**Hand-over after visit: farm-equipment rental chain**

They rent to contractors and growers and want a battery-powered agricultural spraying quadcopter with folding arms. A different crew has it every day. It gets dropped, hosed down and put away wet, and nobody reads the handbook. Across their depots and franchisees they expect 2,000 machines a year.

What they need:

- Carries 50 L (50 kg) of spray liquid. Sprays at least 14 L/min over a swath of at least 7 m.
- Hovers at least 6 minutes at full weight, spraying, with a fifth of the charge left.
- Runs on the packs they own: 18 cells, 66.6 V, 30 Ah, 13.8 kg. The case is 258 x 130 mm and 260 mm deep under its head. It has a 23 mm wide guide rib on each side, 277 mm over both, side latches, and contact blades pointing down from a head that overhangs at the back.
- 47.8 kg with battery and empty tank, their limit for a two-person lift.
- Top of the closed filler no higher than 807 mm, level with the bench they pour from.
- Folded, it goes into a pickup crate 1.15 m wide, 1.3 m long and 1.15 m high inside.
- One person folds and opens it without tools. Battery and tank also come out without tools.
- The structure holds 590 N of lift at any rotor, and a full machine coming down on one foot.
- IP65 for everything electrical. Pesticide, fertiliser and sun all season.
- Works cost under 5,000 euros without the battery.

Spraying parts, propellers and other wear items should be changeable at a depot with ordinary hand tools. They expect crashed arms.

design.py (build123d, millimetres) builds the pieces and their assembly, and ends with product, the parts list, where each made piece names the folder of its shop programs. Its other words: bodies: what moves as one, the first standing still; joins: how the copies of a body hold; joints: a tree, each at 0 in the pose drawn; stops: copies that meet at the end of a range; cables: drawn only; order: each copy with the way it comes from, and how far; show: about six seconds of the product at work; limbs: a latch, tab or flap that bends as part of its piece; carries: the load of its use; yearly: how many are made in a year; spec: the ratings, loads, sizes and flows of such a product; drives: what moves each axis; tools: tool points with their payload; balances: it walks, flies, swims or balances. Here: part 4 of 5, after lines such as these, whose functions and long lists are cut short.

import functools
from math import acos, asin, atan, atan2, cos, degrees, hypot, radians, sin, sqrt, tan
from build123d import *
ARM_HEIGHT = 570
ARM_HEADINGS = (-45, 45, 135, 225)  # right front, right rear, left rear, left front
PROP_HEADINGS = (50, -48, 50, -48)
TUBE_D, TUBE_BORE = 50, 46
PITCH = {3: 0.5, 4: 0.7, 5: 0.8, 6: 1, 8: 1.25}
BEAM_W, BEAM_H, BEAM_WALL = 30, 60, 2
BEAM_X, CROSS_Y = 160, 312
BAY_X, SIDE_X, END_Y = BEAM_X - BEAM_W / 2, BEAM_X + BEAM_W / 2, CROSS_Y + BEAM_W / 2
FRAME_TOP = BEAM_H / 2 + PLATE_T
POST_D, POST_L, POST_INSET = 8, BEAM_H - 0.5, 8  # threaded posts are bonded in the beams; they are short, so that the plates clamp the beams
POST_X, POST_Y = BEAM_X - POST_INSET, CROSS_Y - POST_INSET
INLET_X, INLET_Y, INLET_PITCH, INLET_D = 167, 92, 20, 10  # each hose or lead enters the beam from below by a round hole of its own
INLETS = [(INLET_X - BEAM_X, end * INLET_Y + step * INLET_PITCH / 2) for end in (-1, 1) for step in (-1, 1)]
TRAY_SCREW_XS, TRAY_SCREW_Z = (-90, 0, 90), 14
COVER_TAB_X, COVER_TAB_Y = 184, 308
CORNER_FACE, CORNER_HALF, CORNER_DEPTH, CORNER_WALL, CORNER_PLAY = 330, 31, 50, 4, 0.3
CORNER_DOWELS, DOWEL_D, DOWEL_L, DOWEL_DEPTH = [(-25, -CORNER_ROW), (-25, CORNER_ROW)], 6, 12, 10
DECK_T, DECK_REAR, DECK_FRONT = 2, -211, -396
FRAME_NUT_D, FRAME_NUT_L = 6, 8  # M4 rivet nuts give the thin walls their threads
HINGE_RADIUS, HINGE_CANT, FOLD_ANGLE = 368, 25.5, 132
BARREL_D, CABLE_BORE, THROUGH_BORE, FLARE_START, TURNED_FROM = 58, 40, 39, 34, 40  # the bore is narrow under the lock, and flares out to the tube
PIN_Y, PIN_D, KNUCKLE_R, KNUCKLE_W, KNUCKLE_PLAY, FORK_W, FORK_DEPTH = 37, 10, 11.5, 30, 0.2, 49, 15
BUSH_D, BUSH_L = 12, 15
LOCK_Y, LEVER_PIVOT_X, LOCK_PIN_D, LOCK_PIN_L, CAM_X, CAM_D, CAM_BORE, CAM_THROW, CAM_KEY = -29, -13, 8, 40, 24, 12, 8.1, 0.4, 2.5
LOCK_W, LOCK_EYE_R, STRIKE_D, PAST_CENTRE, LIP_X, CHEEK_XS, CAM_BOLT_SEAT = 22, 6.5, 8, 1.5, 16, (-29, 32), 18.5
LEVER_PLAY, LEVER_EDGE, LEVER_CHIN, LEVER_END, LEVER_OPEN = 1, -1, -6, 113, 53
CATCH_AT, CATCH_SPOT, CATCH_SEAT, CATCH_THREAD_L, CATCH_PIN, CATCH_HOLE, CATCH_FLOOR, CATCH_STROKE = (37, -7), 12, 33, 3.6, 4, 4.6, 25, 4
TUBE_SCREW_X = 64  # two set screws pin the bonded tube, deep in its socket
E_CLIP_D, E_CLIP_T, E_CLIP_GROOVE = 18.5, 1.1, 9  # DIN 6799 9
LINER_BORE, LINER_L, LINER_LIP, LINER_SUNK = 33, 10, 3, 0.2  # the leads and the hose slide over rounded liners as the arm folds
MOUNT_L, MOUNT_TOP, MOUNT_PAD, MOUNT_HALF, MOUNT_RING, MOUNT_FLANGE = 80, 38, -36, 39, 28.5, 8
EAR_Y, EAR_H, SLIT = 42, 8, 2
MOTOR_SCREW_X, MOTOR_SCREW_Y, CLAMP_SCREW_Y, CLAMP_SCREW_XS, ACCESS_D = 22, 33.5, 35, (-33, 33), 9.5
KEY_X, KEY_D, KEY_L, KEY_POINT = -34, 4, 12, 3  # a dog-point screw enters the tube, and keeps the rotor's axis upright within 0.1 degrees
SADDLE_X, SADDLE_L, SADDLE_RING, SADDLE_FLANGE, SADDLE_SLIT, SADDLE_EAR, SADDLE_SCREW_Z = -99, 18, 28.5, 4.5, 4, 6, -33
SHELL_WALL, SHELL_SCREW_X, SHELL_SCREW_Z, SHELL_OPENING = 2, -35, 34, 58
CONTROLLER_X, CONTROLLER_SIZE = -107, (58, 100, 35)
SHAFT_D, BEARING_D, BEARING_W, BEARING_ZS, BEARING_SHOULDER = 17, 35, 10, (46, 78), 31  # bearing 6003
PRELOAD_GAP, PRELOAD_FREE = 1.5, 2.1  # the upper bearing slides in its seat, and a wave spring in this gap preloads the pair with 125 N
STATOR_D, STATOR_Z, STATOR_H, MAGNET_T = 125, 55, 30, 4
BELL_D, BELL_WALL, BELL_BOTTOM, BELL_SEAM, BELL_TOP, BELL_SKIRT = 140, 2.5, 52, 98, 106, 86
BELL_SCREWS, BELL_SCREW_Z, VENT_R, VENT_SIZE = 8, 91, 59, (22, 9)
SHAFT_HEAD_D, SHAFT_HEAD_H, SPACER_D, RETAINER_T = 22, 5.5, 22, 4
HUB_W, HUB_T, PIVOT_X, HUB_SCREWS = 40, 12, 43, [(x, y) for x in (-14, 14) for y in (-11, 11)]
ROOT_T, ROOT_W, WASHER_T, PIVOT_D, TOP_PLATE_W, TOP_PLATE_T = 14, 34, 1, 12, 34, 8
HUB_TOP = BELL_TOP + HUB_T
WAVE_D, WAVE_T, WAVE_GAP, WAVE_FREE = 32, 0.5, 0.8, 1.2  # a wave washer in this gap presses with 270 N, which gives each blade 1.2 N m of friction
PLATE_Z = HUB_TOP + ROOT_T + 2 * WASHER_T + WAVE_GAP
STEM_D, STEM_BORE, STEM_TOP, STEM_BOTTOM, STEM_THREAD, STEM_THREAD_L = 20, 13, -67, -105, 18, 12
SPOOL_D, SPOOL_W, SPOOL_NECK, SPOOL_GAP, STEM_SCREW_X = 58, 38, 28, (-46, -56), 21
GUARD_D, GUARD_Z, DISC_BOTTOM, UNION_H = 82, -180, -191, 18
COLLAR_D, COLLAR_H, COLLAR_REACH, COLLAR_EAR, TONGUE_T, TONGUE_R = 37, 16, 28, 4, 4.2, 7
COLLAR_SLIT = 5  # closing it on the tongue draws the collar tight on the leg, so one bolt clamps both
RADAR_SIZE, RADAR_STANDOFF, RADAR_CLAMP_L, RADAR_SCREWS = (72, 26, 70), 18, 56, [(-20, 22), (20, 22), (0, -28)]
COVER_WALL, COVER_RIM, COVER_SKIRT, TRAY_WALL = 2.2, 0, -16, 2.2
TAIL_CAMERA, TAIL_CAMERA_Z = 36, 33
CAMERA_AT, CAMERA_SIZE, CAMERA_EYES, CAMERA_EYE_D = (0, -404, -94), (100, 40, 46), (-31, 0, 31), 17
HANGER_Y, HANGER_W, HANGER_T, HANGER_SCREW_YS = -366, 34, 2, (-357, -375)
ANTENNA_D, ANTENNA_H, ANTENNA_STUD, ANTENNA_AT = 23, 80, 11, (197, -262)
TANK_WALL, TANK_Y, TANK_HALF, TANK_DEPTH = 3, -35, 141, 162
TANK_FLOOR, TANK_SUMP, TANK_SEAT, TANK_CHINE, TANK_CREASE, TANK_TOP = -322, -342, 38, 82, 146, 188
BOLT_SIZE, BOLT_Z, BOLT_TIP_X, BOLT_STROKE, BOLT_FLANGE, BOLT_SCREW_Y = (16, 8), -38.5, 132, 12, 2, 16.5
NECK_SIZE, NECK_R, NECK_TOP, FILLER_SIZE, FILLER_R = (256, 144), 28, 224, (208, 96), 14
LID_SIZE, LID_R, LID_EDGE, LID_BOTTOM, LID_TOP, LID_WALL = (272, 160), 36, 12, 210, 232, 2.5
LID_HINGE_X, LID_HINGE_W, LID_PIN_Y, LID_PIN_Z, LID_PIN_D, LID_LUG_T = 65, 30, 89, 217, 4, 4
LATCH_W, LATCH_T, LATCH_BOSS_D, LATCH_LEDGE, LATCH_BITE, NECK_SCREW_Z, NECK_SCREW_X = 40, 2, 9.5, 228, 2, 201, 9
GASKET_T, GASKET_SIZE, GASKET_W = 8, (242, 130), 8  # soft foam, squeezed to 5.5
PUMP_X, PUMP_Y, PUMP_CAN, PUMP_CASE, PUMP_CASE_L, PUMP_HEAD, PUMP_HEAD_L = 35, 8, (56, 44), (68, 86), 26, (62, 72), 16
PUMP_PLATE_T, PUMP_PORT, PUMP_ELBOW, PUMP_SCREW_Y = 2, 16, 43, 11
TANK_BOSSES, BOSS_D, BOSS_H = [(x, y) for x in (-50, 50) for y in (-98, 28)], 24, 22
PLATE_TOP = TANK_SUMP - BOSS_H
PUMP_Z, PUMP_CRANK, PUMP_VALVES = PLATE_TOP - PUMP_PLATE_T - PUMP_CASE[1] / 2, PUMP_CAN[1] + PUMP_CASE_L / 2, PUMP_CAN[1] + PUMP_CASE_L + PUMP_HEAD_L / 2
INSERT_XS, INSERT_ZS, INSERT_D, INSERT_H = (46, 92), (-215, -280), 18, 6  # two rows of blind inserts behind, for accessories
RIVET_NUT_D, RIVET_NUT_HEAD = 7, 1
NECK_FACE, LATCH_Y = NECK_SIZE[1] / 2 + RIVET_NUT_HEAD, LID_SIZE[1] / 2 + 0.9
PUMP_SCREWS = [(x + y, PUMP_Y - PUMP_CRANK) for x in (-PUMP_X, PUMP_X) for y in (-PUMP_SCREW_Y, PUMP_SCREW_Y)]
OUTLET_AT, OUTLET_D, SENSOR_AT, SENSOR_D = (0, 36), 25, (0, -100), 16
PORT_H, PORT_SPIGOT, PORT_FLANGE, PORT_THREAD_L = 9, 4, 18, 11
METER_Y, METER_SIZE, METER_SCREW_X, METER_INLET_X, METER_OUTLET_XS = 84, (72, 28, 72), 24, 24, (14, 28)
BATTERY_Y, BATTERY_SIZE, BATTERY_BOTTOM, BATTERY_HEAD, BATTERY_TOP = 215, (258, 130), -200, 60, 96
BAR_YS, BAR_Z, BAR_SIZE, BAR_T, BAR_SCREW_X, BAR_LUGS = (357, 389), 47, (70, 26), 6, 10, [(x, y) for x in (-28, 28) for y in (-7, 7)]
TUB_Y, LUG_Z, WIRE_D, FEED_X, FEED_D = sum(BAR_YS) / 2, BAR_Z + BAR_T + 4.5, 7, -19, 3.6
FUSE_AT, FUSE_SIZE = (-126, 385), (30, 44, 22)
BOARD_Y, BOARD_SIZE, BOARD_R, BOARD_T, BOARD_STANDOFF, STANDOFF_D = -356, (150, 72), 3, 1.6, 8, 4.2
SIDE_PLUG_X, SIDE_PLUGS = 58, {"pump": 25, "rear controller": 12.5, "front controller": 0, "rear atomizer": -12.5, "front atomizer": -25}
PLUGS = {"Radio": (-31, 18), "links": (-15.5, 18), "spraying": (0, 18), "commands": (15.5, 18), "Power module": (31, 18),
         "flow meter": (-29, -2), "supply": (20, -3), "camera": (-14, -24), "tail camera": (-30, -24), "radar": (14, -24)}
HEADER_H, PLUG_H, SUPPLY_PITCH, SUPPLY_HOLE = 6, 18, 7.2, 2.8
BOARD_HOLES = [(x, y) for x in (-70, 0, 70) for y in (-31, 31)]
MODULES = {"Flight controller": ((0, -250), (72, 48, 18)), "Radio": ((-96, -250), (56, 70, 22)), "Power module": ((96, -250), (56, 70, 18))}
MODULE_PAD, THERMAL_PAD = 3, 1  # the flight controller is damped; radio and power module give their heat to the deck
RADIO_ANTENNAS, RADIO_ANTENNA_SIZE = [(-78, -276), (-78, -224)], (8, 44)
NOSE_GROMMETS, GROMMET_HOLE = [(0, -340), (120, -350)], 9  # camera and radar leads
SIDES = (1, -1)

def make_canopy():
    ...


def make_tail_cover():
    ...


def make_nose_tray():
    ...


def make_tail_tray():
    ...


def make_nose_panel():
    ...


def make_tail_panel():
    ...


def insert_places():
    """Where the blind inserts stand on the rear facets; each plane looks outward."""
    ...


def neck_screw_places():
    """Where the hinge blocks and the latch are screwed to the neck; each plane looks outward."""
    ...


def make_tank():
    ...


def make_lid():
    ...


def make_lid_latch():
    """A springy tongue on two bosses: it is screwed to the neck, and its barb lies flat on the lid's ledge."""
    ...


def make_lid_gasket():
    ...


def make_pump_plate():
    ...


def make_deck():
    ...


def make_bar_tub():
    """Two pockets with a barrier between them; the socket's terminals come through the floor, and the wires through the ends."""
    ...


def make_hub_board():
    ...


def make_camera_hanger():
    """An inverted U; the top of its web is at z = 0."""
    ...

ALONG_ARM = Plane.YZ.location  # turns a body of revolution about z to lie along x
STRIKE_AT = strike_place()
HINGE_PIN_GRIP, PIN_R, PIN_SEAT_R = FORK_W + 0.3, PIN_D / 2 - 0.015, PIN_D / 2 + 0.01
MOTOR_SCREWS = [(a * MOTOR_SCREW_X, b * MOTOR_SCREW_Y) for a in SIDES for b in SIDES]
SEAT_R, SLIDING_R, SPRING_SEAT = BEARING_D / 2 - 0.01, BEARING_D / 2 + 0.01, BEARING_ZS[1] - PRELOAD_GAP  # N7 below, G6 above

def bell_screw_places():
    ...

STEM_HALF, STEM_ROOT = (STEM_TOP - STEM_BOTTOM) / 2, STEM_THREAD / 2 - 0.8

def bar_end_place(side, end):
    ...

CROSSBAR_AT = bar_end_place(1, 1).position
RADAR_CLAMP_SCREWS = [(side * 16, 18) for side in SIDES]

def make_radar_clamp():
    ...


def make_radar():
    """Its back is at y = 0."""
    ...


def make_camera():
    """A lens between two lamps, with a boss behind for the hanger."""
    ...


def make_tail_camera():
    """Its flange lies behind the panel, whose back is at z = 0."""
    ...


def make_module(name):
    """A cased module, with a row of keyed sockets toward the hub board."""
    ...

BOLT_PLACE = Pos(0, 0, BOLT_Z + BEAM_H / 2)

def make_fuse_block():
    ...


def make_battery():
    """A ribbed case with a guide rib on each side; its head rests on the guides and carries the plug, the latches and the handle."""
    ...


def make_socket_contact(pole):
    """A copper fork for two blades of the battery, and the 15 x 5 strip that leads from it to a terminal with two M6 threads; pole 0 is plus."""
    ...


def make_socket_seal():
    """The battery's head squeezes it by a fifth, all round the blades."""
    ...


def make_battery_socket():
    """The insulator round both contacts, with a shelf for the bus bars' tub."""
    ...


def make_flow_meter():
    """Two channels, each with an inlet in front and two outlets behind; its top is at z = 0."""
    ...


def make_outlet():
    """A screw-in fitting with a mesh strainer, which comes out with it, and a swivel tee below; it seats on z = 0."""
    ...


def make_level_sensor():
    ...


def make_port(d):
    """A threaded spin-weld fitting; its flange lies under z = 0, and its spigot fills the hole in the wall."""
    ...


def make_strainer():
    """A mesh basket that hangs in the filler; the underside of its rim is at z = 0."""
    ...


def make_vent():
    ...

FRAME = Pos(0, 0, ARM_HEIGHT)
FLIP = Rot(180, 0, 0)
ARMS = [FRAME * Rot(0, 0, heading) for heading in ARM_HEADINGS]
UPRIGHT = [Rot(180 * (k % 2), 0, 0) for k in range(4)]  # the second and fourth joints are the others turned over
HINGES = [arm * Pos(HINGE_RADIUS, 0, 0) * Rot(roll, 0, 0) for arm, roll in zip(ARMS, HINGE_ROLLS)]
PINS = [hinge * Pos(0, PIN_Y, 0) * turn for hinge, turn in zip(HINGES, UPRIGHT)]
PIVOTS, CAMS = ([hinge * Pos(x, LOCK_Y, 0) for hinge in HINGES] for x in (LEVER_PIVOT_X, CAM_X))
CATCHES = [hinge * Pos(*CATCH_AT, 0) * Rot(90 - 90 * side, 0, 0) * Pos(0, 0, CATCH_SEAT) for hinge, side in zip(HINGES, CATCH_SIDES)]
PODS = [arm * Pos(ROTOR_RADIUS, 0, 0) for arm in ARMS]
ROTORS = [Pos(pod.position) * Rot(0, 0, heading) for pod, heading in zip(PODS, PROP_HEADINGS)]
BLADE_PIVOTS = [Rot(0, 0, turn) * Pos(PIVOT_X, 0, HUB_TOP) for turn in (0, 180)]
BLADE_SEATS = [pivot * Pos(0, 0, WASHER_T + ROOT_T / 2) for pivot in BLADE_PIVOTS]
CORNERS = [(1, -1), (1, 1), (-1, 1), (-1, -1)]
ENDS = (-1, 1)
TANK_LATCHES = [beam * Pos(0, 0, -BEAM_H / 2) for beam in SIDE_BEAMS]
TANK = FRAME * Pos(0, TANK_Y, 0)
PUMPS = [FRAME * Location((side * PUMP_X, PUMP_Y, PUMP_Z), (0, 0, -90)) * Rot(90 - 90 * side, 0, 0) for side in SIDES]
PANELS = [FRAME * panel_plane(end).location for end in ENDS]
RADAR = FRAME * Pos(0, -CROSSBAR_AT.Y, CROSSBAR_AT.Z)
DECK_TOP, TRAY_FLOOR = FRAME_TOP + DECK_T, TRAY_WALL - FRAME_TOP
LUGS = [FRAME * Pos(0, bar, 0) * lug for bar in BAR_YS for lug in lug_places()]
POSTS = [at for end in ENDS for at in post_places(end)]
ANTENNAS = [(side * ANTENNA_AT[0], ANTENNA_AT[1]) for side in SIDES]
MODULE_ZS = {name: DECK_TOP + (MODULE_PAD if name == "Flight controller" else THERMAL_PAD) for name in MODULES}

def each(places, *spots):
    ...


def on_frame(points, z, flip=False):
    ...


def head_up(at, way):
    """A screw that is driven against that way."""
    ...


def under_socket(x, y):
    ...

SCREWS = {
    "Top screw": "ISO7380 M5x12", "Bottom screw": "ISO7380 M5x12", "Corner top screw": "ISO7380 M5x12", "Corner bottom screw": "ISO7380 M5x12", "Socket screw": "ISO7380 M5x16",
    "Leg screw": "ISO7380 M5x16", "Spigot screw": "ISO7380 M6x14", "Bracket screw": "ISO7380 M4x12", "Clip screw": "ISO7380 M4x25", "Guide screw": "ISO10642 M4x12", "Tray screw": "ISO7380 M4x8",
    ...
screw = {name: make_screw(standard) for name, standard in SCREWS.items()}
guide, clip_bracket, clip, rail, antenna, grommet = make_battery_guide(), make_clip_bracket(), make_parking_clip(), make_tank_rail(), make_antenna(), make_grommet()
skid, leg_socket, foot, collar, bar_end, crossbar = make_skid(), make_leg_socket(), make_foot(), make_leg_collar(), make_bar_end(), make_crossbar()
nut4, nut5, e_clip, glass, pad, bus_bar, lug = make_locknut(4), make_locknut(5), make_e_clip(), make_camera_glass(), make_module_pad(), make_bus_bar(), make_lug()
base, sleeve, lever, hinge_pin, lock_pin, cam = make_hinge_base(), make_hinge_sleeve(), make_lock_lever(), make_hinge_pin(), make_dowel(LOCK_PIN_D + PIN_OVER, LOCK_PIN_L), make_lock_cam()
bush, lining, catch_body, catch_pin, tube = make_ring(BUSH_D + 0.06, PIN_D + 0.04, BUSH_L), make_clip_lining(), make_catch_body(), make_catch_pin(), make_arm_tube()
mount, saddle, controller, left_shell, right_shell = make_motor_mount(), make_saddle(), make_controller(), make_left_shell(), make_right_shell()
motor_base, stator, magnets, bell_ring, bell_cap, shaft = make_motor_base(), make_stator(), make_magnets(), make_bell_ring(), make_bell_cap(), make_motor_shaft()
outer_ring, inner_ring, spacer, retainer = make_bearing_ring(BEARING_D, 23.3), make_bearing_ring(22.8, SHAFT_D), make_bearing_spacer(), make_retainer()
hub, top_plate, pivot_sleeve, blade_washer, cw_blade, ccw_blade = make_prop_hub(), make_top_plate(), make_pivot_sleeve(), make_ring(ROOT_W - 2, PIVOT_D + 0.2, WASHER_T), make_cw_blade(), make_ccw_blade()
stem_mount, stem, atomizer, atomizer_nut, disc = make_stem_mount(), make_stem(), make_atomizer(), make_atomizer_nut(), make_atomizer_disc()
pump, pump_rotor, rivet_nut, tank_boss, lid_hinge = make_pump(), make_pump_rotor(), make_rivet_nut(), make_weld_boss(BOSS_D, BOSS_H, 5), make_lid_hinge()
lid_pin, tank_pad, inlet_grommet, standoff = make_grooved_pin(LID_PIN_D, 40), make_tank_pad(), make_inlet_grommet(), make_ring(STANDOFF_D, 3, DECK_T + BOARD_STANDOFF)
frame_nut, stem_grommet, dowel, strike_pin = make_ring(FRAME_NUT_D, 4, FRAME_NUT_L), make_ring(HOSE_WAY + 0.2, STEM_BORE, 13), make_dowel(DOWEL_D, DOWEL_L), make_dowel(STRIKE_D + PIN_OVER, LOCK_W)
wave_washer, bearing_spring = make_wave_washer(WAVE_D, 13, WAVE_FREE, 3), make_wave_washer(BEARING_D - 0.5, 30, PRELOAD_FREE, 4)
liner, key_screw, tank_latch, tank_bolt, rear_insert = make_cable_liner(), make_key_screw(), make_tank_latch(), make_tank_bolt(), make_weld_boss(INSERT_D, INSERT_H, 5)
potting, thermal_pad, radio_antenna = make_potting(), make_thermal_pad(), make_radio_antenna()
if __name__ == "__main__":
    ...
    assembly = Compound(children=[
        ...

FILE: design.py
        *[FRAME * bar_end_place(*corner) * head_up((-COLLAR_SLIT / 2 - COLLAR_EAR, 0, 0), (-1, 0, 0)) * nut5 for corner in CORNERS],  # Collar nut
        *[FRAME * Location((0, end * CROSSBAR_AT.Y, CROSSBAR_AT.Z), (0, 90, 0)) * crossbar for end in ENDS],  # Crossbar
        RADAR * make_radar_clamp(),  # Radar clamp-1
        RADAR * Pos(0, -RADAR_STANDOFF, 0) * make_radar(),  # Radar-1
        *[RADAR * head_up((x, 4 - RADAR_STANDOFF, z), (0, 1, 0)) * screw["Radar screw"] for x, z in RADAR_SCREWS],  # Radar screw
        *[RADAR * Pos(x, y, -5) * FLIP * screw["Radar clamp screw"] for x, y in RADAR_CLAMP_SCREWS],  # Radar clamp screw
        FRAME * Pos(0, 0, FRAME_TOP) * make_deck(),  # Deck-1
        *[at * standoff for at in on_frame([(x, BOARD_Y + y) for x, y in BOARD_HOLES], FRAME_TOP)],  # Board standoff
        FRAME * Pos(0, BOARD_Y, DECK_TOP + BOARD_STANDOFF) * make_hub_board(),  # Hub board-1
        *[at * screw["Board screw"] for at in on_frame([(x, BOARD_Y + y) for x, y in BOARD_HOLES], DECK_TOP + BOARD_STANDOFF + BOARD_T)],  # Board screw
        *[at * pad for at in on_frame([MODULES["Flight controller"][0]], DECK_TOP) + on_frame([FUSE_AT], TRAY_FLOOR)],  # Module pad
        *[at * thermal_pad for at in on_frame([MODULES[name][0] for name in ("Radio", "Power module")], DECK_TOP)],  # Thermal pad
        FRAME * Pos(*FUSE_AT, TRAY_FLOOR + MODULE_PAD) * make_fuse_block(),  # Fuse block-1
        FRAME * Pos(*MODULES["Flight controller"][0], MODULE_ZS["Flight controller"]) * make_module("Flight controller"),  # Flight controller-1
        FRAME * Pos(*MODULES["Radio"][0], MODULE_ZS["Radio"]) * make_module("Radio"),  # Radio-1
        *[at * radio_antenna for at in on_frame(RADIO_ANTENNAS, MODULE_ZS["Radio"] + MODULES["Radio"][1][2])],  # Radio antenna
        FRAME * Pos(*MODULES["Power module"][0], MODULE_ZS["Power module"]) * make_module("Power module"),  # Power module-1
        *[at * antenna for at in on_frame(ANTENNAS, FRAME_TOP)],  # Antenna
        *[at * nut5 for at in on_frame(ANTENNAS, BEAM_H / 2, True)],  # Antenna nut
        FRAME * make_nose_tray(),  # Nose tray-1
        FRAME * make_tail_tray(),  # Tail tray-1
        *[FRAME * head_up((x, end * (END_Y + TRAY_WALL + 0.1), TRAY_SCREW_Z), (0, end, 0)) * screw["Tray screw"] for end in ENDS for x in TRAY_SCREW_XS],  # Tray screw
        *[at * grommet for at in on_frame(NOSE_GROMMETS, -FRAME_TOP)],  # Grommet
        FRAME * Pos(0, HANGER_Y, -FRAME_TOP) * make_camera_hanger(),  # Camera hanger-1
        *[at * screw["Hanger screw"] for at in on_frame([(0, y) for y in HANGER_SCREW_YS], -FRAME_TOP - HANGER_T, True)],  # Hanger screw
        *[at * nut4 for at in on_frame([(0, y) for y in HANGER_SCREW_YS], TRAY_FLOOR)],  # Hanger nut
        FRAME * Pos(CAMERA_AT) * make_camera(),  # Camera-1
        *[FRAME * Pos(CAMERA_AT) * head_up((x, 2 - CAMERA_SIZE[1] / 2, 0), (0, -1, 0)) * glass for x in CAMERA_EYES],  # Camera glass
        *[FRAME * head_up((side * HANGER_W / 2, HANGER_Y, CAMERA_AT[2]), (side, 0, 0)) * screw["Camera screw"] for side in SIDES],  # Camera screw
        FRAME * make_canopy(),  # Canopy-1
        FRAME * make_tail_cover(),  # Tail cover-1
        PANELS[0] * make_nose_panel(),  # Nose panel-1
        PANELS[1] * make_tail_panel(),  # Tail panel-1
        PANELS[1] * Pos(0, TAIL_CAMERA_Z, 0) * make_tail_camera(),  # Tail camera-1
        *[at * screw["Cover screw"] for at in on_frame([(side * COVER_TAB_X, end * COVER_TAB_Y) for end in ENDS for side in SIDES], FRAME_TOP + 2.5)],  # Cover screw
        FRAME * make_battery_socket(),  # Battery socket-1
        FRAME * make_socket_contact(0),  # Plus contact-1
        FRAME * make_socket_contact(1),  # Minus contact-1
        FRAME * make_socket_seal(),  # Socket seal-1
        *[at * screw["Socket screw"] for at in on_frame([at for at in POSTS if under_socket(*at)], FRAME_TOP + 4)],  # Socket screw
        FRAME * Pos(0, TUB_Y, 0) * make_bar_tub(),  # Bar tub-1
        *[at * bus_bar for at in on_frame([(0, y) for y in BAR_YS], BAR_Z)],  # Bus bar
        *[at * screw["Bar screw"] for at in on_frame([(side * BAR_SCREW_X, y) for y in BAR_YS for side in SIDES], BAR_Z + BAR_T)],  # Bar screw
        *[at * lug for at in LUGS],  # Lug
        *[at * screw["Lug screw"] for at in each(LUGS, Pos(0, 0, 2))],  # Lug screw
        *[at * potting for at in on_frame([(0, y) for y in BAR_YS], 0)],  # Potting
        FRAME * make_battery(),  # Battery-1
        TANK * make_tank(),  # Tank-1
        TANK * make_lid(),  # Lid-1
        TANK * Pos(0, 0, LID_TOP - LID_WALL - GASKET_T) * make_lid_gasket(),  # Lid gasket-1
        TANK * Pos(0, 0, LID_TOP) * make_vent(),  # Vent-1
        *[TANK * Pos(side * LID_HINGE_X, 0, 0) * lid_hinge for side in SIDES],  # Lid hinge
        *[TANK * Location((side * LID_HINGE_X - 20, LID_PIN_Y, LID_PIN_Z), (0, 90, 0)) * lid_pin for side in SIDES],  # Lid pin
        *[TANK * at * Pos(0, 0, LID_PIN_Y + 5 - NECK_SIZE[1] / 2) * screw["Hinge screw"] for at in neck_screw_places()[:4]],  # Hinge screw
        TANK * make_lid_latch(),  # Lid latch-1
        *[TANK * at * Pos(0, 0, LATCH_Y + LATCH_T - NECK_SIZE[1] / 2) * screw["Latch screw"] for at in neck_screw_places()[4:]],  # Latch screw
        TANK * Pos(0, 0, NECK_TOP) * make_strainer(),  # Strainer-1
        FRAME * Pos(*OUTLET_AT, TANK_SUMP) * make_port(OUTLET_D),  # Outlet port-1
        FRAME * Pos(*SENSOR_AT, TANK_SUMP) * make_port(SENSOR_D),  # Sensor port-1
        FRAME * Pos(*OUTLET_AT, TANK_SUMP - PORT_H) * make_outlet(),  # Outlet-1
        FRAME * Pos(*SENSOR_AT, TANK_SUMP - PORT_H) * make_level_sensor(),  # Level sensor-1
        *[TANK * at * FLIP * rivet_nut for at in neck_screw_places()],  # Rivet nut
        *[TANK * at * rear_insert for at in insert_places()],  # Rear insert
        *[at * tank_boss for at in on_frame(TANK_BOSSES, TANK_SUMP, True)],  # Tank boss
        FRAME * Pos(0, 0, PLATE_TOP - PUMP_PLATE_T) * make_pump_plate(),  # Pump plate-1
        *[at * screw["Plate screw"] for at in on_frame(TANK_BOSSES, PLATE_TOP - PUMP_PLATE_T, True)],  # Plate screw
        *[at * pump for at in PUMPS],  # Pump
        *[at * pump_rotor for at in PUMPS],  # Pump rotor
        FRAME * Pos(0, METER_Y, PLATE_TOP - PUMP_PLATE_T) * make_flow_meter(),  # Flow meter-1
        *[at * screw["Pump screw"] for at in on_frame([*PUMP_SCREWS, *((side * METER_SCREW_X, METER_Y) for side in SIDES)], PLATE_TOP)],  # Pump screw
        *[at * base for at in HINGES],  # Hinge base
        *[at * hinge_pin for at in each(PINS, Pos(0, 0, FORK_W / 2))],  # Hinge pin
        *[at * e_clip for at in each(PINS, Pos(0, 0, FORK_W / 2 - HINGE_PIN_GRIP - E_CLIP_T - 0.025))],  # Hinge clip
        *[at * lever for at in HINGES],  # Lock lever
        *[at * lock_pin for at in each(PIVOTS, Pos(0, 0, -LOCK_PIN_L / 2))],  # Lock pin
        *[at * cam for at in each(HINGES, Pos(CAM_X, LOCK_Y - CAM_THROW, 0))],  # Lock cam
        *[at * screw["Cam bolt"] for at in each(CAMS, Pos(0, 0, CAM_BOLT_SEAT))],  # Cam bolt
        *[at * catch_body for at in CATCHES],  # Catch body
        *[at * catch_pin for at in CATCHES],  # Catch pin
        *[at * sleeve for at in HINGES],  # Hinge sleeve
        *[at * strike_pin for at in each(HINGES, Pos(*STRIKE_AT, -LOCK_W / 2))],  # Strike pin
        *[hinge * ALONG_ARM * Pos(0, 0, x) * liner for x in (LINER_SUNK, -LINER_SUNK - LINER_L) for hinge in HINGES],  # Cable liner
        *[at * bush for at in each(PINS, Pos(0, 0, KNUCKLE_W / 2 - BUSH_L), Pos(0, 0, -KNUCKLE_W / 2))],  # Hinge bush
        *[at * screw["Tube screw"] for at in each(HINGES, *(Pos(TUBE_SCREW_X, 0, 0) * turn * Pos(0, 0, BARREL_D / 2 - 1) for turn in UPRIGHT[:2]))],  # Tube screw
        *[at * tube for at in PODS],  # Arm tube
        *[at * mount for at in PODS],  # Motor mount
        *[at * saddle for at in each(PODS, Pos(SADDLE_X, 0, 0))],  # Saddle
        *[at * key_screw for at in each(PODS, Pos(KEY_X, 0, -TUBE_D / 2))],  # Key screw
        *[at * screw["Clamp screw"] for at in each(PODS, *(Pos(x, CLAMP_SCREW_Y, -EAR_H) * FLIP for x in CLAMP_SCREW_XS))],  # Clamp screw
        *[at * screw["Saddle screw"] for at in each(PODS, head_up((SADDLE_X, SADDLE_SLIT / 2 + SADDLE_EAR, SADDLE_SCREW_Z), (0, 1, 0)))],  # Saddle screw
        *[at * controller for at in each(PODS, Pos(CONTROLLER_X, 0, MOUNT_TOP))],  # Controller
        *[at * screw["Controller screw"] for at in each(PODS, *(Pos(SADDLE_X, side * MOTOR_SCREW_Y, MOUNT_TOP - SADDLE_FLANGE) * FLIP for side in SIDES))],  # Controller screw
        *[at * motor_base for at in PODS],  # Motor base
        *[at * screw["Motor screw"] for at in each(PODS, *(Pos(x, y, MOUNT_TOP - MOUNT_FLANGE) * FLIP for x, y in MOTOR_SCREWS))],  # Motor screw
        *[at * stator for at in each(PODS, Pos(0, 0, STATOR_Z))],  # Stator
        *[at * outer_ring for at in each(PODS, *(Pos(0, 0, z) for z in BEARING_ZS))],  # Bearing outer ring
        *[at * inner_ring for at in each(PODS, *(Pos(0, 0, z) for z in BEARING_ZS))],  # Bearing inner ring
        *[at * bearing_spring for at in each(PODS, Pos(0, 0, SPRING_SEAT + PRELOAD_GAP / 2))],  # Bearing spring
        *[at * spacer for at in each(ROTORS, Pos(0, 0, BEARING_ZS[0] + BEARING_W))],  # Bearing spacer
        *[at * shaft for at in ROTORS],  # Motor shaft
        *[at * retainer for at in each(ROTORS, Pos(0, 0, BEARING_ZS[0] - RETAINER_T))],  # Retainer
        *[at * screw["Shaft screw"] for at in each(ROTORS, Pos(0, 0, BEARING_ZS[0] - RETAINER_T) * FLIP)],  # Shaft screw
        *[at * bell_cap for at in ROTORS],  # Bell cap
        *[at * bell_ring for at in ROTORS],  # Bell ring
        *[at * magnets for at in each(ROTORS, Pos(0, 0, STATOR_Z))],  # Magnet ring
        *[at * screw["Bell screw"] for at in each(ROTORS, *bell_screw_places())],  # Bell screw
        *[at * hub for at in each(ROTORS, Pos(0, 0, BELL_TOP))],  # Prop hub

        *[at * screw["Hub screw"] for at in each(ROTORS, *(Pos(x, y, HUB_TOP) for x, y in HUB_SCREWS))],  # Hub screw
        *[at * pivot_sleeve for at in each(ROTORS, *BLADE_PIVOTS)],  # Pivot sleeve
        *[at * blade_washer for at in each(each(ROTORS, *BLADE_PIVOTS), Pos(0, 0, 0), Pos(0, 0, WASHER_T + ROOT_T))],  # Blade washer
        *[at * wave_washer for at in each(each(ROTORS, *BLADE_PIVOTS), Pos(0, 0, 2 * WASHER_T + ROOT_T + WAVE_GAP / 2))],  # Wave washer
        *[at * cw_blade for at in each(ROTORS[::2], *BLADE_SEATS)],  # CW blade
        *[at * ccw_blade for at in each(ROTORS[1::2], *BLADE_SEATS)],  # CCW blade
        *[at * top_plate for at in each(ROTORS, Pos(0, 0, PLATE_Z))],  # Top plate
        *[at * screw["Pivot screw"] for at in each(each(ROTORS, *BLADE_PIVOTS), Pos(0, 0, PLATE_Z + TOP_PLATE_T - HUB_TOP))],  # Pivot screw
        *[at * left_shell for at in PODS],  # Left shell
        *[at * right_shell for at in PODS],  # Right shell
        *[at * screw["Shell screw"] for at in each(PODS, *(head_up((SHELL_SCREW_X, side * (MOUNT_HALF + SHELL_WALL), SHELL_SCREW_Z), (0, side, 0)) for side in SIDES))],  # Shell screw
        *[at * stem_grommet for at in each(PODS, Pos(0, 0, MOUNT_PAD))],  # Stem grommet
        *[at * stem_mount for at in PODS],  # Stem mount
        *[at * screw["Stem screw"] for at in each(PODS, *(Pos(side * STEM_SCREW_X, 0, SPOOL_GAP[0]) * FLIP for side in SIDES))],  # Stem screw
        *[at * stem for at in each(PODS, Pos(0, 0, (STEM_TOP + STEM_BOTTOM) / 2))],  # Stem
        *[at * atomizer for at in PODS],  # Atomizer
        *[at * atomizer_nut for at in PODS],  # Atomizer nut
        *[at * disc for at in PODS],  # Atomizer disc
    ])


# ---------------------------------------------------------------- Product
BLACK, DARK, YELLOW, COATED = "#2a2a2c anodised aluminium", "#2e2e30 plastic", "#f2e23c plastic", "#2a2a2c paint"
ALU, STRONG, SHEET, CAST, STAINLESS, NYLON = "aluminium 6061-T6", "aluminium 7075-T6", "aluminium 5052-H32", "aluminium A380", "stainless steel 303", "PA6-GF30"
MADE = {
    "Side beam": (ALU, BLACK), "Cross beam": (ALU, BLACK), "Frame plate": (ALU, BLACK), "Corner block": (CAST, COATED), "Tank rail": ("acetal (POM)", DARK), "Deck": (SHEET, BLACK),
    "Tank pad": ("rubber EPDM", "black rubber"), "Battery guide": ("acetal (POM)", DARK), "Clip bracket": (SHEET, BLACK), "Parking clip": (NYLON, DARK),
    "Skid": (ALU, BLACK), "Leg socket": (CAST, COATED), "Foot": ("rubber EPDM", "black rubber"), "Leg collar": (ALU, BLACK), "Bar end": (ALU, BLACK), "Crossbar": (ALU, BLACK), "Radar clamp": (ALU, BLACK),
    "Hub board": ("FR4", "green"), "Nose tray": (NYLON, DARK), "Tail tray": (NYLON, DARK), "Camera hanger": (SHEET, BLACK), "Canopy": ("ASA", YELLOW), "Tail cover": ("ASA", YELLOW),
    "Nose panel": ("acrylic", DARK), "Tail panel": ("acrylic", DARK), "Bus bar": ("copper", "tin"), "Bar tub": ("phenolic laminate", DARK),
    "Tank": ("HDPE", "#dcdcda plastic"), "Lid": (NYLON, DARK), "Lid gasket": ("foam", "black rubber"), "Lid hinge": ("acetal (POM)", DARK), "Lid latch": ("PA6", DARK), "Pump plate": (SHEET, BLACK),
    "Hinge base": (STRONG, BLACK), "Hinge sleeve": (STRONG, BLACK), "Lock lever": (STRONG, BLACK), "Hinge pin": ("bolt steel 23MnB4", "zinc steel"), "Clip lining": ("rubber EPDM", "black rubber"),
    "Lock cam": ("stainless steel 420", "stainless steel"),
    "Motor mount": (ALU, BLACK), "Saddle": (CAST, COATED), "Motor base": (ALU, BLACK), "Bearing spacer": (ALU, BLACK), "Motor shaft": ("stainless steel 304", "stainless steel"), "Retainer": (STAINLESS, "stainless steel"),
    "Bell cap": (ALU, BLACK), "Bell ring": ("mild steel S235", COATED), "Prop hub": (STRONG, BLACK), "Top plate": (STRONG, BLACK), "Pivot sleeve": (STAINLESS, "stainless steel"),
    "Left shell": (NYLON, DARK), "Right shell": (NYLON, DARK), "Stem mount": (ALU, BLACK), "Stem": (ALU, BLACK)}


def thread(d, start, end, male=False, pitch=None):
    return {"male": male, "d": d, "pitch": pitch or PITCH[d], "from": list(start), "to": list(end)}


def unit(name, material, finish, grams, *threads):
    return {"bought": name, "material": material, "finish": finish, "grams": grams, **({"threads": list(threads)} if threads else {})}


PUMP_TOP = PUMP_CASE[1] / 2
MOTOR_NAME = "frameless outrunner motor with windings sealed in epoxy, stator 125 x 30 and a ring of 42 magnets, 45 rpm/V, 100 V, 90 A continuous, 190 A peak"
PUMP_NAME = "diaphragm pump with brushless motor 44 to 81 V 100 W, 8 L/min, sealed, with driver and check valves"
ATOMIZER_NAME = "centrifugal atomizer with brushless motor 44 to 81 V 160 W, 12000 rpm at 4 L/min, sealed, with driver, 0.5 bar anti-drip valve, union nut, and 200 mm tails with coupler and sealed plug"
BEARING_NAME = "deep-groove ball bearing 6003-2RS C3, 17 x 35 x 10"
LATCH_NAME = "sprung slam latch, bolt 16 x 8, stroke 12, with a knob that turns to hold it open"
RADIO_NAME = "sealed radio and video link 12 V 6 W, with two stub antennas"
CATCH_NAME = "stainless spring index plunger M8x0.75, pin 4, stroke 4"
SOCKET_NAME = "sealed spark-suppressing battery socket 100 V, 400 A continuous, 800 A peak, two blades and two M6 terminals a pole"
CAMERA_NAME = "camera 12 V 8 W with two LED lamps, IP67"
# Screws are A4-80; those without a locknut, and the stems, go in with threadlocker, which is listed as a join only on the rotors and set screws
BOUGHT = {
    **{name: {"bought": standard, "finish": "stainless steel" if name in ("Bell screw", "Hub screw") else "blackened stainless steel"} for name, standard in SCREWS.items()},
    "Leg nut": {"bought": "ISO7040 M5"}, "Collar nut": {"bought": "ISO7040 M5"}, "Hanger nut": {"bought": "ISO10511 M4"}, "Antenna nut": {"bought": "ISO7040 M5"},
    "Frame dowel": {"bought": f"ISO2338 {DOWEL_D}x{DOWEL_L}"}, "Hinge clip": {"bought": f"DIN6799 {E_CLIP_GROOVE}"}, "Board standoff": {"bought": "STANDOFF M3x10"},
    "Wave washer": {**unit("wave spring washer 13 x 32 x 0.5, three waves, 1.2 free", "stainless spring steel 301", "stainless steel", 2.7), "flexible": True},
    "Bearing spring": {**unit("bearing preload wave washer 30 x 34.5 x 0.5, four waves, 2.1 free", "stainless spring steel 301", "stainless steel", 0.9), "flexible": True},
    **{name: unit(f"hardened and ground stainless dowel pin ISO 8734 C1 {d} x {length}, 52 HRC", "stainless steel 420", "stainless steel", grams)
       for name, d, length, grams in (("Strike pin", STRIKE_D, LOCK_W, 8.5), ("Lock pin", LOCK_PIN_D, LOCK_PIN_L, 15.5))},
    "Key screw": unit("dog-point set screw ISO 4028 M6x12", "stainless steel 304", "stainless steel", 2, thread(6, (0, 0, 0), (0, 0, KEY_POINT - KEY_L), True)),
    "Cable liner": unit("nylon push-in cable bush 40 x 33 x 10, rounded", "PA6", DARK, 4.4),
    "Lid pin": unit("centre-grooved pin ISO 8742 4 x 40", STAINLESS, "stainless steel", 4),
    "Bearing outer ring": unit(BEARING_NAME, "bearing steel 100Cr6", "steel", 24), "Bearing inner ring": unit(BEARING_NAME, "bearing steel 100Cr6", "steel", 15),
    "Post": unit("round threaded spacer M5, 8 x 59.5", ALU, BLACK, 6, thread(5, (0, 0, 0), (0, 0, 20)), thread(5, (0, 0, POST_L), (0, 0, POST_L - 20))),
    "Grommet": unit("cable grommet 9 x 5", "rubber", "black rubber", 0.4),
    "Tank latch": unit(LATCH_NAME, ALU, BLACK, 18), "Tank bolt": unit(LATCH_NAME, ALU, BLACK, 18),
    "Inlet grommet": unit("flanged cable grommet 10 x 8.4", "rubber", "black rubber", 0.3),
    "Hinge bush": unit("bronze-backed PTFE plain bush 10 x 12 x 15", "phosphor bronze", "brass", 4),
    "Blade washer": unit("nylon friction washer 12 x 32 x 1", "PA6", DARK, 0.8),
    **{name: unit(f"blind HDPE spin-weld boss {d} x {height} with an M5 thread insert", "HDPE", "#dcdcda plastic", grams, thread(5, (0, 0, height), (0, 0, 1)))
       for name, d, height, grams in (("Tank boss", BOSS_D, BOSS_H, 8), ("Rear insert", INSERT_D, INSERT_H, 2))},
    "Frame nut": unit("thin-head rivet nut M4", "stainless steel 304", "stainless steel", 1, thread(4, (0, 0, FRAME_NUT_L), (0, 0, 0))),  # its 0.3 mm head is drawn flush
    "Stem grommet": unit("rubber cable sleeve 16 x 13 x 13", "rubber", "black rubber", 1),
    "Fuse block": unit("sealed fuse block 100 V with two fuses, 25 A and 3 A, and a return terminal", "PBT-GF30 V0", DARK, 35),
    "Rivet nut": unit("sealed blind rivet nut M5", "stainless steel 304", "stainless steel", 3, thread(5, (0, 0, -RIVET_NUT_HEAD), (0, 0, 13))),
    "Catch body": unit(CATCH_NAME, STAINLESS, "blackened steel", 4, thread(8, (0, 0, 0), (0, 0, -CATCH_THREAD_L), True, 0.75)), "Catch pin": unit(CATCH_NAME, STAINLESS, "blackened steel", 4),
    "Arm tube": unit("carbon fibre tube 50 x 46 x 768, cut and drilled", "carbon fibre", "#38383a plastic", 361),
    "Stator": unit(MOTOR_NAME, "copper", "copper", 1330),
    "Magnet ring": unit(MOTOR_NAME, "steel", "zinc steel", 335),
    "Controller": unit("potted speed controller 100 V 200 A, PWM and terminated CAN, with lamp", ALU, BLACK, 340,
                       *(thread(5, (SADDLE_X - CONTROLLER_X, side * MOTOR_SCREW_Y, 0), (SADDLE_X - CONTROLLER_X, side * MOTOR_SCREW_Y, 10)) for side in SIDES)),
    "CW blade": unit("folding propeller blade 56 x 20 inch CW, carbon-filled nylon", NYLON, "#454547 plastic", 300),
    "CCW blade": unit("folding propeller blade 56 x 20 inch CCW, carbon-filled nylon", NYLON, "#454547 plastic", 300),
    "Atomizer": unit(ATOMIZER_NAME, ALU, "#202022 plastic", 165), "Atomizer disc": unit(ATOMIZER_NAME, NYLON, DARK, 80),
    "Atomizer nut": unit(ATOMIZER_NAME, NYLON, "#202022 plastic", 13, thread(STEM_THREAD, (0, 0, STEM_BOTTOM), (0, 0, STEM_BOTTOM - 14), pitch=1)),
    "Pump": unit(PUMP_NAME, NYLON, DARK, 330, *(thread(4, (PUMP_CRANK, y * PUMP_SCREW_Y, z * PUMP_TOP), (PUMP_CRANK, y * PUMP_SCREW_Y, z * (PUMP_TOP - 10))) for y in SIDES for z in SIDES)),
    "Pump rotor": unit(PUMP_NAME, "steel", "zinc steel", 110),
    "Flow meter": unit("sealed two-channel flow meter 12 V, 8 L/min a channel", NYLON, DARK, 130, *(thread(4, (side * METER_SCREW_X, 0, 0), (side * METER_SCREW_X, 0, -10)) for side in SIDES)),
    "Outlet": unit("screw-in tank outlet M25x1.5 with seal, strainer and 12 mm swivel tee", "PP", DARK, 30, thread(OUTLET_D, (0, 0, 0), (0, 0, PORT_THREAD_L), True, 1.5)),
    "Level sensor": unit("float level switch M16x1.5 with seal", "PP", DARK, 15, thread(SENSOR_D, (0, 0, 0), (0, 0, PORT_THREAD_L), True, 1.5)),
    **{name: unit(f"HDPE spin-weld port M{d}x1.5", "HDPE", "#dcdcda plastic", grams, thread(d, (0, 0, -PORT_H), (0, 0, TANK_WALL), pitch=1.5))
       for name, d, grams in (("Outlet port", OUTLET_D, 6), ("Sensor port", SENSOR_D, 4))},
    "Strainer": unit("filler strainer basket 208 x 96, stainless mesh", "PP", "grey plastic", 60), "Vent": unit("push-in breather valve 12", "silicone", "black rubber", 1),
    "Radar": unit("obstacle radar 24 GHz 12 V 3 W, IP67", NYLON, DARK, 110, *(thread(4, (x, 0, z), (x, -8, z)) for x, z in RADAR_SCREWS)),
    "Camera": unit(CAMERA_NAME, ALU, "#1c1c1e plastic", 110, *(thread(4, (side * (HANGER_W / 2 - HANGER_T), HANGER_Y - CAMERA_AT[1], 0), (side * 2, HANGER_Y - CAMERA_AT[1], 0)) for side in SIDES)),
    "Camera glass": unit(CAMERA_NAME, "glass", "#c8c8c8 plastic", 2), "Tail camera": unit("rear camera 12 V 2 W, IP67", "ABS", "#48484a plastic", 35),
    "Antenna": unit("helical GNSS RTK antenna 23 x 80 on an M5 stud, IP67", "ABS", DARK, 25, thread(5, (0, 0, 0), (0, 0, -ANTENNA_STUD), True)),
    "Flight controller": unit("sealed agricultural flight controller with IMU, compass, two CAN buses and a two-antenna RTK receiver, 5 V 5 W", ALU, BLACK, 90),
    "Radio": unit(RADIO_NAME, ALU, BLACK, 75), "Radio antenna": unit(RADIO_NAME, "TPE", DARK, 4),
    "Power module": unit("potted power module 100 V to 5 V 3 A and 12 V 4 A, with battery sensing", ALU, BLACK, 95), "Module pad": unit("double-sided damping foam pad 36 x 44 x 3", "foam", "grey rubber", 1),
    "Thermal pad": unit("double-sided thermal pad 50 x 64 x 1", "silicone", "grey rubber", 6), "Potting": unit("re-enterable polyurethane potting resin, poured", "resin", DARK, 35),
    "Battery socket": unit(SOCKET_NAME, "PBT-GF30 V0", DARK, 100), "Socket seal": unit(SOCKET_NAME, "rubber EPDM", "black rubber", 1.5),
    **{name: unit(SOCKET_NAME, "copper", "tin", 130, *(thread(6, (side * BAR_SCREW_X, y, BAR_Z), (side * BAR_SCREW_X, y, FRAME_TOP + 2)) for side in SIDES))
       for name, y in zip(("Plus contact", "Minus contact"), BAR_YS)},
    "Lug": unit("crimp ring lug 10 mm2 M5", "copper", "tin", 6),
    "Battery": unit("lithium battery 18S 66.6 V 30 Ah with protection board, thermistor, power button and latches", ALU, "#5c5340 plastic", 13800)}
PIECES = {**{name: {"folder": name.lower().replace(" ", "_"), "material": material, "finish": finish} for name, (material, finish) in MADE.items()}, **BOUGHT}
PIECES["Stem"]["threads"] = [thread(STEM_THREAD, (0, 0, side * (STEM_HALF + 2)), (0, 0, side * (STEM_HALF + STEM_THREAD_L)), True, 1) for side in SIDES]
PIECES["Stem mount"]["threads"] = [thread(STEM_THREAD, (0, 0, STEM_TOP), (0, 0, STEM_TOP + STEM_THREAD_L + 2), pitch=1)]


def copies(name, group, size=1):
    """The copies of a piece that belong to one arm, corner or side."""
    return [f"{name}-{group * size + k + 1}" for k in range(size)]


def every(name, count):
    return copies(name, 0, count)


def one(name, group):
    return f"{name}-{group + 1}"


def copies_of(k, counts):
    return [copy for name, size in counts.items() for copy in copies(name, k, size)]


def blades(k):
    return copies("CCW blade" if k % 2 else "CW blade", k // 2, 2)


def way(place, *direction):
    return list((place * Pos(direction)).position - place.position)


ARM_PIECES = {"Hinge sleeve": 1, "Strike pin": 1, "Cable liner": 1, "Hinge bush": 2, "Tube screw": 2, "Arm tube": 1, "Motor mount": 1, "Key screw": 1, "Clamp screw": 2, "Saddle": 1, "Saddle screw": 1,
              "Controller": 1, "Controller screw": 2, "Motor base": 1, "Motor screw": 4, "Stator": 1, "Bearing outer ring": 2, "Bearing spring": 1, "Left shell": 1, "Right shell": 1, "Shell screw": 2,
              "Stem grommet": 1, "Stem mount": 1, "Stem screw": 2, "Stem": 1, "Atomizer": 1, "Atomizer nut": 1}
ROTOR_PIECES = {"Bearing inner ring": 2, "Bearing spacer": 1, "Motor shaft": 1, "Retainer": 1, "Shaft screw": 1, "Bell cap": 1, "Bell ring": 1, "Magnet ring": 1, "Bell screw": BELL_SCREWS,
                "Prop hub": 1, "Hub screw": 4, "Pivot sleeve": 2, "Blade washer": 4, "Wave washer": 2, "Top plate": 1, "Pivot screw": 2}
LEVER_PIECES = {"Lock lever": 1, "Lock cam": 1, "Cam bolt": 1, "Catch body": 1}
WELDED_ON_TANK = {"Outlet port": 1, "Sensor port": 1, "Tank boss": len(TANK_BOSSES), "Rear insert": len(insert_places())}
TANK_PIECES = {"Tank": 1, "Lid hinge": 2, "Lid pin": 2, "Hinge screw": 4, "Lid latch": 1, "Latch screw": 2, "Strainer": 1, "Outlet": 1, "Level sensor": 1,
               "Rivet nut": 6, "Pump plate": 1, "Plate screw": 4, "Pump": 2, "Flow meter": 1, "Pump screw": 6, **WELDED_ON_TANK}
BLADE_STOP, BLADE_TOE, LID_OPEN, LATCH_FLEX, BATTERY_LIFT, TANK_LIFT = 116, 6, 192.8, 8, 300, 570
ROTOR_SPEED, ATOMIZER_SPEED, PUMP_SPEED = 2300 * 6, 12000 * 6, 3500 * 6  # degrees a second
UP = [0, 0, 1]


def parked_blades(k):
    """Both blades of a rotor lie inward along their arm, toed away from the tank."""
    side, end = CORNERS[k]
    return {f"blade {k + 1}{letter}": (ARM_HEADINGS[k] - PROP_HEADINGS[k] - side * end * BLADE_TOE - turn) % 360 - 180 for letter, turn in (("a", 0), ("b", 180))}


BODIES = {"frame": ["Side beam-1"], "battery": ["Battery-1"], "tank": copies_of(0, TANK_PIECES), "lid": ["Lid-1", "Lid gasket-1", "Vent-1"]}
# The battery is held down by the pawls of its own latches, which are not drawn
# The tank lifts out once four hoses and three leads are unplugged under it; their couplers are not drawn
JOINTS = [{"name": "battery", "type": "slide", "on": "frame", "moves": "battery", "at": [0, BATTERY_Y, ARM_HEIGHT], "axis": UP, "range": [0, BATTERY_LIFT], "comes_out": True},
          {"name": "tank", "type": "slide", "on": "frame", "moves": "tank", "at": [0, TANK_Y, ARM_HEIGHT], "axis": UP, "range": [0, TANK_LIFT], "comes_out": True,
           "after": {"bolt 1": BOLT_STROKE, "bolt 2": BOLT_STROKE}, "holds_by": ["Tank bolt-1", "Tank-1"]},
          {"name": "lid", "type": "hinge", "on": "tank", "moves": "lid", "at": list((TANK * Pos(0, LID_PIN_Y, LID_PIN_Z)).position), "axis": [-1, 0, 0], "range": [0, LID_OPEN],
           "after": {"latch": LATCH_FLEX}, "holds_by": ["Lid latch-1", "Lid-1"]}]
STOPS = [{"joint": "battery", "at": 0, "between": ["Battery-1", "Battery guide-1"]}, {"joint": "tank", "at": 0, "between": ["Tank-1", "Tank pad-1"]},
         {"joint": "lid", "at": LID_OPEN, "between": ["Lid-1", "Tank-1"]}]
DRIVES = []
LIMBS = [{"name": "latch", "of": "Lid latch-1", "box": [[-LATCH_W, -LID_SIZE[1], NECK_SCREW_Z + 6], [LATCH_W, 0, LID_TOP + 5]],
          "at": list((TANK * Pos(0, -LATCH_Y - 1, NECK_SCREW_Z + 6)).position), "axis": [1, 0, 0], "range": [0, LATCH_FLEX]}]
NUT_WALLS = [wall for walls, count in (*((every("Side beam", 2), count) for count in (4, 4, 2)), (every("Cross beam", 2), 3), (copies("Frame plate", 1, 2), 2)) for wall in walls for _ in range(count)]
POST_BEAMS = [one("Cross beam", int(y > 0)) if abs(y) == POST_Y else one("Side beam", int(x < 0)) for x, y in POSTS]
# Plates and posts are bonded to the beams with epoxy, and the screws clamp the bond: 6 kN a plate makes 1 N/mm2 in it.
# Pads are self-adhesive, and the dark panels, the tail camera and the bus bars' tub are bonded.
JOINS = [*([plate, beam, "glue"] for k, plate in enumerate(every("Frame plate", 4)) for beam in (*every("Side beam", 2), one("Cross beam", k % 2))),
         *([one("Post", k), beam, "glue"] for k, beam in enumerate(POST_BEAMS)), *([one("Tank pad", k), one("Side beam", k), "glue"] for k in range(2)),
         *([one("Frame nut", k), wall, "crimp"] for k, wall in enumerate(NUT_WALLS)),
         *([standoff, "Deck-1", "press"] for standoff in every("Board standoff", len(BOARD_HOLES))),
         *([pad, other, "glue"] for pad, *others in (("Module pad-1", "Deck-1", "Flight controller-1"), ("Module pad-2", "Tail tray-1", "Fuse block-1"),
                                                     ("Thermal pad-1", "Deck-1", "Radio-1"), ("Thermal pad-2", "Deck-1", "Power module-1")) for other in others),
         ["Bar tub-1", "Battery socket-1", "glue"], *([potting, "Bar tub-1", "glue"] for potting in every("Potting", 2)),
         *([grommet, "Nose tray-1", "snap"] for grommet in every("Grommet", 2)), ["Radar clamp-1", "Crossbar-1", "clamp"],
         *([grommet, one("Side beam", k), "glue"] for k in range(2) for grommet in copies("Inlet grommet", k, len(INLETS))),
         ["Nose panel-1", "Canopy-1", "glue"], ["Tail panel-1", "Tail cover-1", "glue"], ["Tail camera-1", "Tail panel-1", "glue"],
         ["Lid gasket-1", "Lid-1", "glue"], ["Vent-1", "Lid-1", "snap"], *([one("Lid pin", k), one("Lid hinge", k), "press"] for k in range(2)),
         ["Strainer-1", "Tank-1", "rests"], *([nut, "Tank-1", "crimp"] for nut in every("Rivet nut", 6)), *([fitting, "Tank-1", "weld"] for fitting in copies_of(0, WELDED_ON_TANK))]
for k, (side, end) in enumerate(CORNERS):
    n, hinge, skid_name = k + 1, HINGES[k], "Skid-1" if side > 0 else "Skid-2"
    BODIES |= {f"arm {n}": copies_of(k, ARM_PIECES), f"lever {n}": copies_of(k, LEVER_PIECES), f"catch {n}": copies("Catch pin", k), f"rotor {n}": copies_of(k, ROTOR_PIECES), f"disc {n}": copies("Atomizer disc", k)}
    unlocked = {f"catch {n}": CATCH_STROKE, f"lock {n}": LEVER_OPEN}
    JOINTS += [{"name": f"fold {n}", "type": "hinge", "on": "frame", "moves": f"arm {n}", "at": list(PINS[k].position), "axis": way(hinge, 0, 0, 1), "range": [0, FOLD_ANGLE],
                "after": unlocked | parked_blades(k), "holds_by": [one("Lock cam", k), one("Strike pin", k)]},  # in flight; folded, the clip's lining grips the tube behind its two lips
               {"name": f"lock {n}", "type": "hinge", "on": "frame", "moves": f"lever {n}", "at": list(PIVOTS[k].position), "axis": way(hinge, 0, 0, -1), "range": [0, LEVER_OPEN],
                "after": {f"catch {n}": CATCH_STROKE}, "holds_by": [one("Catch pin", k), one("Hinge sleeve", k)]},
               {"name": f"catch {n}", "type": "slide", "on": f"lever {n}", "moves": f"catch {n}", "at": list(CATCHES[k].position), "axis": way(CATCHES[k], 0, 0, 1), "range": [0, CATCH_STROKE],
                "holds_by": [one("Catch pin", k), one("Catch body", k)]},  # the plunger's own spring keeps it in, and is not drawn
               {"name": f"rotor {n}", "type": "hinge", "on": f"arm {n}", "moves": f"rotor {n}", "at": list((PODS[k] * Pos(0, 0, STATOR_Z)).position), "axis": UP},
               {"name": f"atomizer {n}", "type": "hinge", "on": f"arm {n}", "moves": f"disc {n}", "at": list((PODS[k] * Pos(0, 0, GUARD_Z + 20)).position), "axis": UP}]
    for j, (letter, blade) in enumerate(zip("ab", blades(k))):
        BODIES[f"blade {n}{letter}"] = [blade]
        JOINTS.append({"name": f"blade {n}{letter}", "type": "hinge", "on": f"rotor {n}", "moves": f"blade {n}{letter}", "at": list((ROTORS[k] * BLADE_SEATS[j]).position), "axis": UP,
                       "range": [-BLADE_STOP, BLADE_STOP], "holds_by": [copies("Blade washer", k, 4)[2 * j + 1], blade]})
    STOPS += [{"joint": f"fold {n}", "at": 0, "between": [one("Hinge sleeve", k), one("Hinge base", k)]}, {"joint": f"fold {n}", "at": FOLD_ANGLE, "between": [one("Arm tube", k), one("Clip lining", k)]},
              {"joint": f"lock {n}", "at": 0, "between": [one("Lock lever", k), one("Hinge sleeve", k)]}, {"joint": f"lock {n}", "at": LEVER_OPEN, "between": [one("Lock lever", k), one("Hinge base", k)]}]
    DRIVES += [{"joint": f"rotor {n}", "by": [one("Stator", k), one("Magnet ring", k)], "rated": 19, "peak": 40, "speed": ROTOR_SPEED, "brake": False},
               {"joint": f"atomizer {n}", "by": [one("Atomizer", k), one("Atomizer disc", k)], "rated": 0.11, "peak": 0.15, "speed": ATOMIZER_SPEED, "brake": False}]
    JOINS += [*([dowel, other, "press"] for level in range(2) for dowel in copies("Frame dowel", 4 * level + k, 2) for other in (one("Corner block", k), one("Frame plate", 2 * level + (end > 0)))),
              [one("Strike pin", k), one("Hinge sleeve", k), "press"], [one("Cable liner", k), one("Hinge sleeve", k), "press"], [one("Cable liner", 4 + k), one("Hinge base", k), "press"],
              [one("Foot", k), skid_name, "press"], [one("Leg collar", k), skid_name, "clamp"],
              [one("Bar end", k), "Crossbar-1" if end < 0 else "Crossbar-2", "glue"], [one("Lock pin", k), one("Hinge base", k), "press"], [one("Clip lining", k), one("Parking clip", k), "glue"],
              [one("Hinge pin", k), one("Hinge base", k), "press"],
              *([bush, one("Hinge sleeve", k), "press"] for bush in copies("Hinge bush", k, 2)), [one("Arm tube", k), one("Hinge sleeve", k), "glue"],
              [one("Motor mount", k), one("Arm tube", k), "clamp"], [one("Saddle", k), one("Arm tube", k), "clamp"], [one("Stator", k), one("Motor base", k), "glue"],
              [copies("Bearing outer ring", k, 2)[0], one("Motor base", k), "press"], *([ring, one("Motor shaft", k), "press"] for ring in copies("Bearing inner ring", k, 2)),
              [one("Magnet ring", k), one("Bell ring", k), "glue"], [one("Motor shaft", k), one("Bell cap", k), "press"], [one("Stem grommet", k), one("Motor mount", k), "press"],
              # threadlocker on the set screws, and on all that turns with the propeller
              [one("Key screw", k), one("Motor mount", k), "glue"], *([screw_name, one("Hinge sleeve", k), "glue"] for screw_name in copies("Tube screw", k, 2)),
              [one("Shaft screw", k), one("Motor shaft", k), "glue"], *([screw_name, one("Prop hub", k), "glue"] for screw_name in copies("Pivot screw", k, 2)),
              *([screw_name, one("Bell cap", k), "glue"] for screw_name in copies_of(k, {"Hub screw": 4, "Bell screw": BELL_SCREWS}))]
for k, place in enumerate(TANK_LATCHES):  # each latch's own spring keeps its bolt in, and is not drawn
    BODIES[f"bolt {k + 1}"] = copies("Tank bolt", k)
    JOINTS.append({"name": f"bolt {k + 1}", "type": "slide", "on": "frame", "moves": f"bolt {k + 1}", "at": list((place * BOLT_PLACE).position), "axis": way(place, 1, 0, 0), "range": [0, BOLT_STROKE],
                   "holds_by": [one("Tank bolt", k), one("Tank latch", k)]})
for k, place in enumerate(PUMPS):
    BODIES[f"pump rotor {k + 1}"] = copies("Pump rotor", k)
    JOINTS.append({"name": f"pump {k + 1}", "type": "hinge", "on": "tank", "moves": f"pump rotor {k + 1}", "at": list((place * Pos(45, 0, 0)).position), "axis": way(place, 1, 0, 0)})
    DRIVES.append({"joint": f"pump {k + 1}", "by": [one("Pump", k), one("Pump rotor", k)], "rated": 0.25, "peak": 0.5, "speed": PUMP_SPEED, "brake": False})


# ---- Cables and hoses
def cable(d, finish, *legs):
    """A run through corner points, given as (body, place, points); each corner is bent to a little over three diameters."""
    marks = [(body, (place * Pos(point)).position) for body, place, points in legs for point in points]
    points = [point for body, point in marks]
    ways = [(b - a).normalized() for a, b in zip(points, points[1:])]
    through = [(*marks[0], ways[0])]
    for (body, corner), before, after in zip(marks[1:], ways, ways[1:]):
        turn = radians(before.get_angle(after))
        radius = 3.15 * d
        reach = radius * tan(turn / 2)
        if turn < 0.02:
            through.append((body, corner, after))
            continue
        middle = corner + (after - before).normalized() * (radius / cos(turn / 2) - radius)
        through += [(body, corner - before * reach, before), *([(body, middle, (before + after).normalized())] if turn > 1.7 else []), (body, corner + after * reach, after)]
    through.append((*marks[-1], ways[-1]))
    return {"d": d, "finish": finish, "through": [[body, [round(v, 2) for v in point], [round(v, 4) for v in heading]] for body, point, heading in through]}


def fixed(*points):
    return "frame", FRAME, points


def on_tank(*points):
    return "tank", FRAME, points


RED, LEAD, HOSE = "red rubber", "black rubber", "black plastic"
INNER_LANE, OUTER_LANE, HOSE_Y = BEAM_X, INLET_X, TANK_Y + TANK_DEPTH + 12
METER_LEAD_Y, PUMP_LEAD_Y = (y for x, y in INLETS[:2])
PLUS_Z, MINUS_Z, HOSE_Z, SIGNAL_Z, SPRAY_Z, LOW_Z, HIGH_Z = 12.5, 5, -3, -10, -14.5, -20, 22
LUG_END, BOARD_TOP, BEAM_MOUTH = BAR_LUGS[-1][0] + 26, DECK_TOP + BOARD_STANDOFF + BOARD_T, -END_Y - 21
PLUG_Z = BOARD_TOP + PLUG_H


def out_of_plug(plug, rise, side=1):
    """Straight up from a header of the hub board and through its plug; the supply's wires are soldered in."""
    x, y = (side * SIDE_PLUG_X, SIDE_PLUGS[plug]) if plug in SIDE_PLUGS else PLUGS[plug]
    return [(x, BOARD_Y + y, BOARD_TOP if plug == "supply" else BOARD_TOP + HEADER_H), (x, BOARD_Y + y, PLUG_Z + rise)]


def from_board(side, plug, lane, z):
    """From a plug of the hub board into the mouth of a side beam."""
    start, top = out_of_plug(plug, 20 if plug in SIDE_PLUGS else 27, side)
    bend = (top[1] + BEAM_MOUTH) / 2 if plug in SIDE_PLUGS else BEAM_MOUTH
    return [start, top, (side * 104, bend, top[2]), (side * 122, BEAM_MOUTH, z), (side * lane, BEAM_MOUTH, z)]


def under_deck(plug):
    start, top = out_of_plug(plug, 14)
    return [start, top, (top[0], DECK_FRONT - 16, top[2]), (top[0], DECK_FRONT - 16, 8)]


def module_socket(name, along=0):
    (x, y), (width, depth, height) = MODULES[name]
    return x + along, y - depth / 2 + 3, MODULE_ZS[name] + height / 2


COIL_START, COIL_R, COIL_PITCH, COIL_TURNS = HINGE_RADIUS + 150, 18, 124, 3
COIL_PHASES = {PLUS_Z: 90, MINUS_Z: 162, SIGNAL_Z: 234, SPRAY_Z: 306, HOSE_Z: 18}
BUNDLE = {PLUS_Z: (3, 10), MINUS_Z: (-3, 4), HOSE_Z: (3, -2.5), SIGNAL_Z: (-3, -8), SPRAY_Z: (2, -11.5)}  # where each line lies in the liners


def along_arm(k, z):
    """Through the hinge, and in a loose coil down the tube, which pays out the 82 mm that folding takes."""
    turns = [(COIL_START + COIL_PITCH * n / 4, radians(COIL_PHASES[z] + 90 * n)) for n in range(4 * COIL_TURNS + 1)]
    coil = [(x, COIL_R * cos(angle), COIL_R * sin(angle)) for x, angle in turns]
    return ("frame", ARMS[k], [(CORNER_FACE - 60, 0, z), (CORNER_FACE - 5, *BUNDLE[z])]), (f"arm {k + 1}", ARMS[k], [(HINGE_RADIUS + 110, *BUNDLE[z]), *coil])
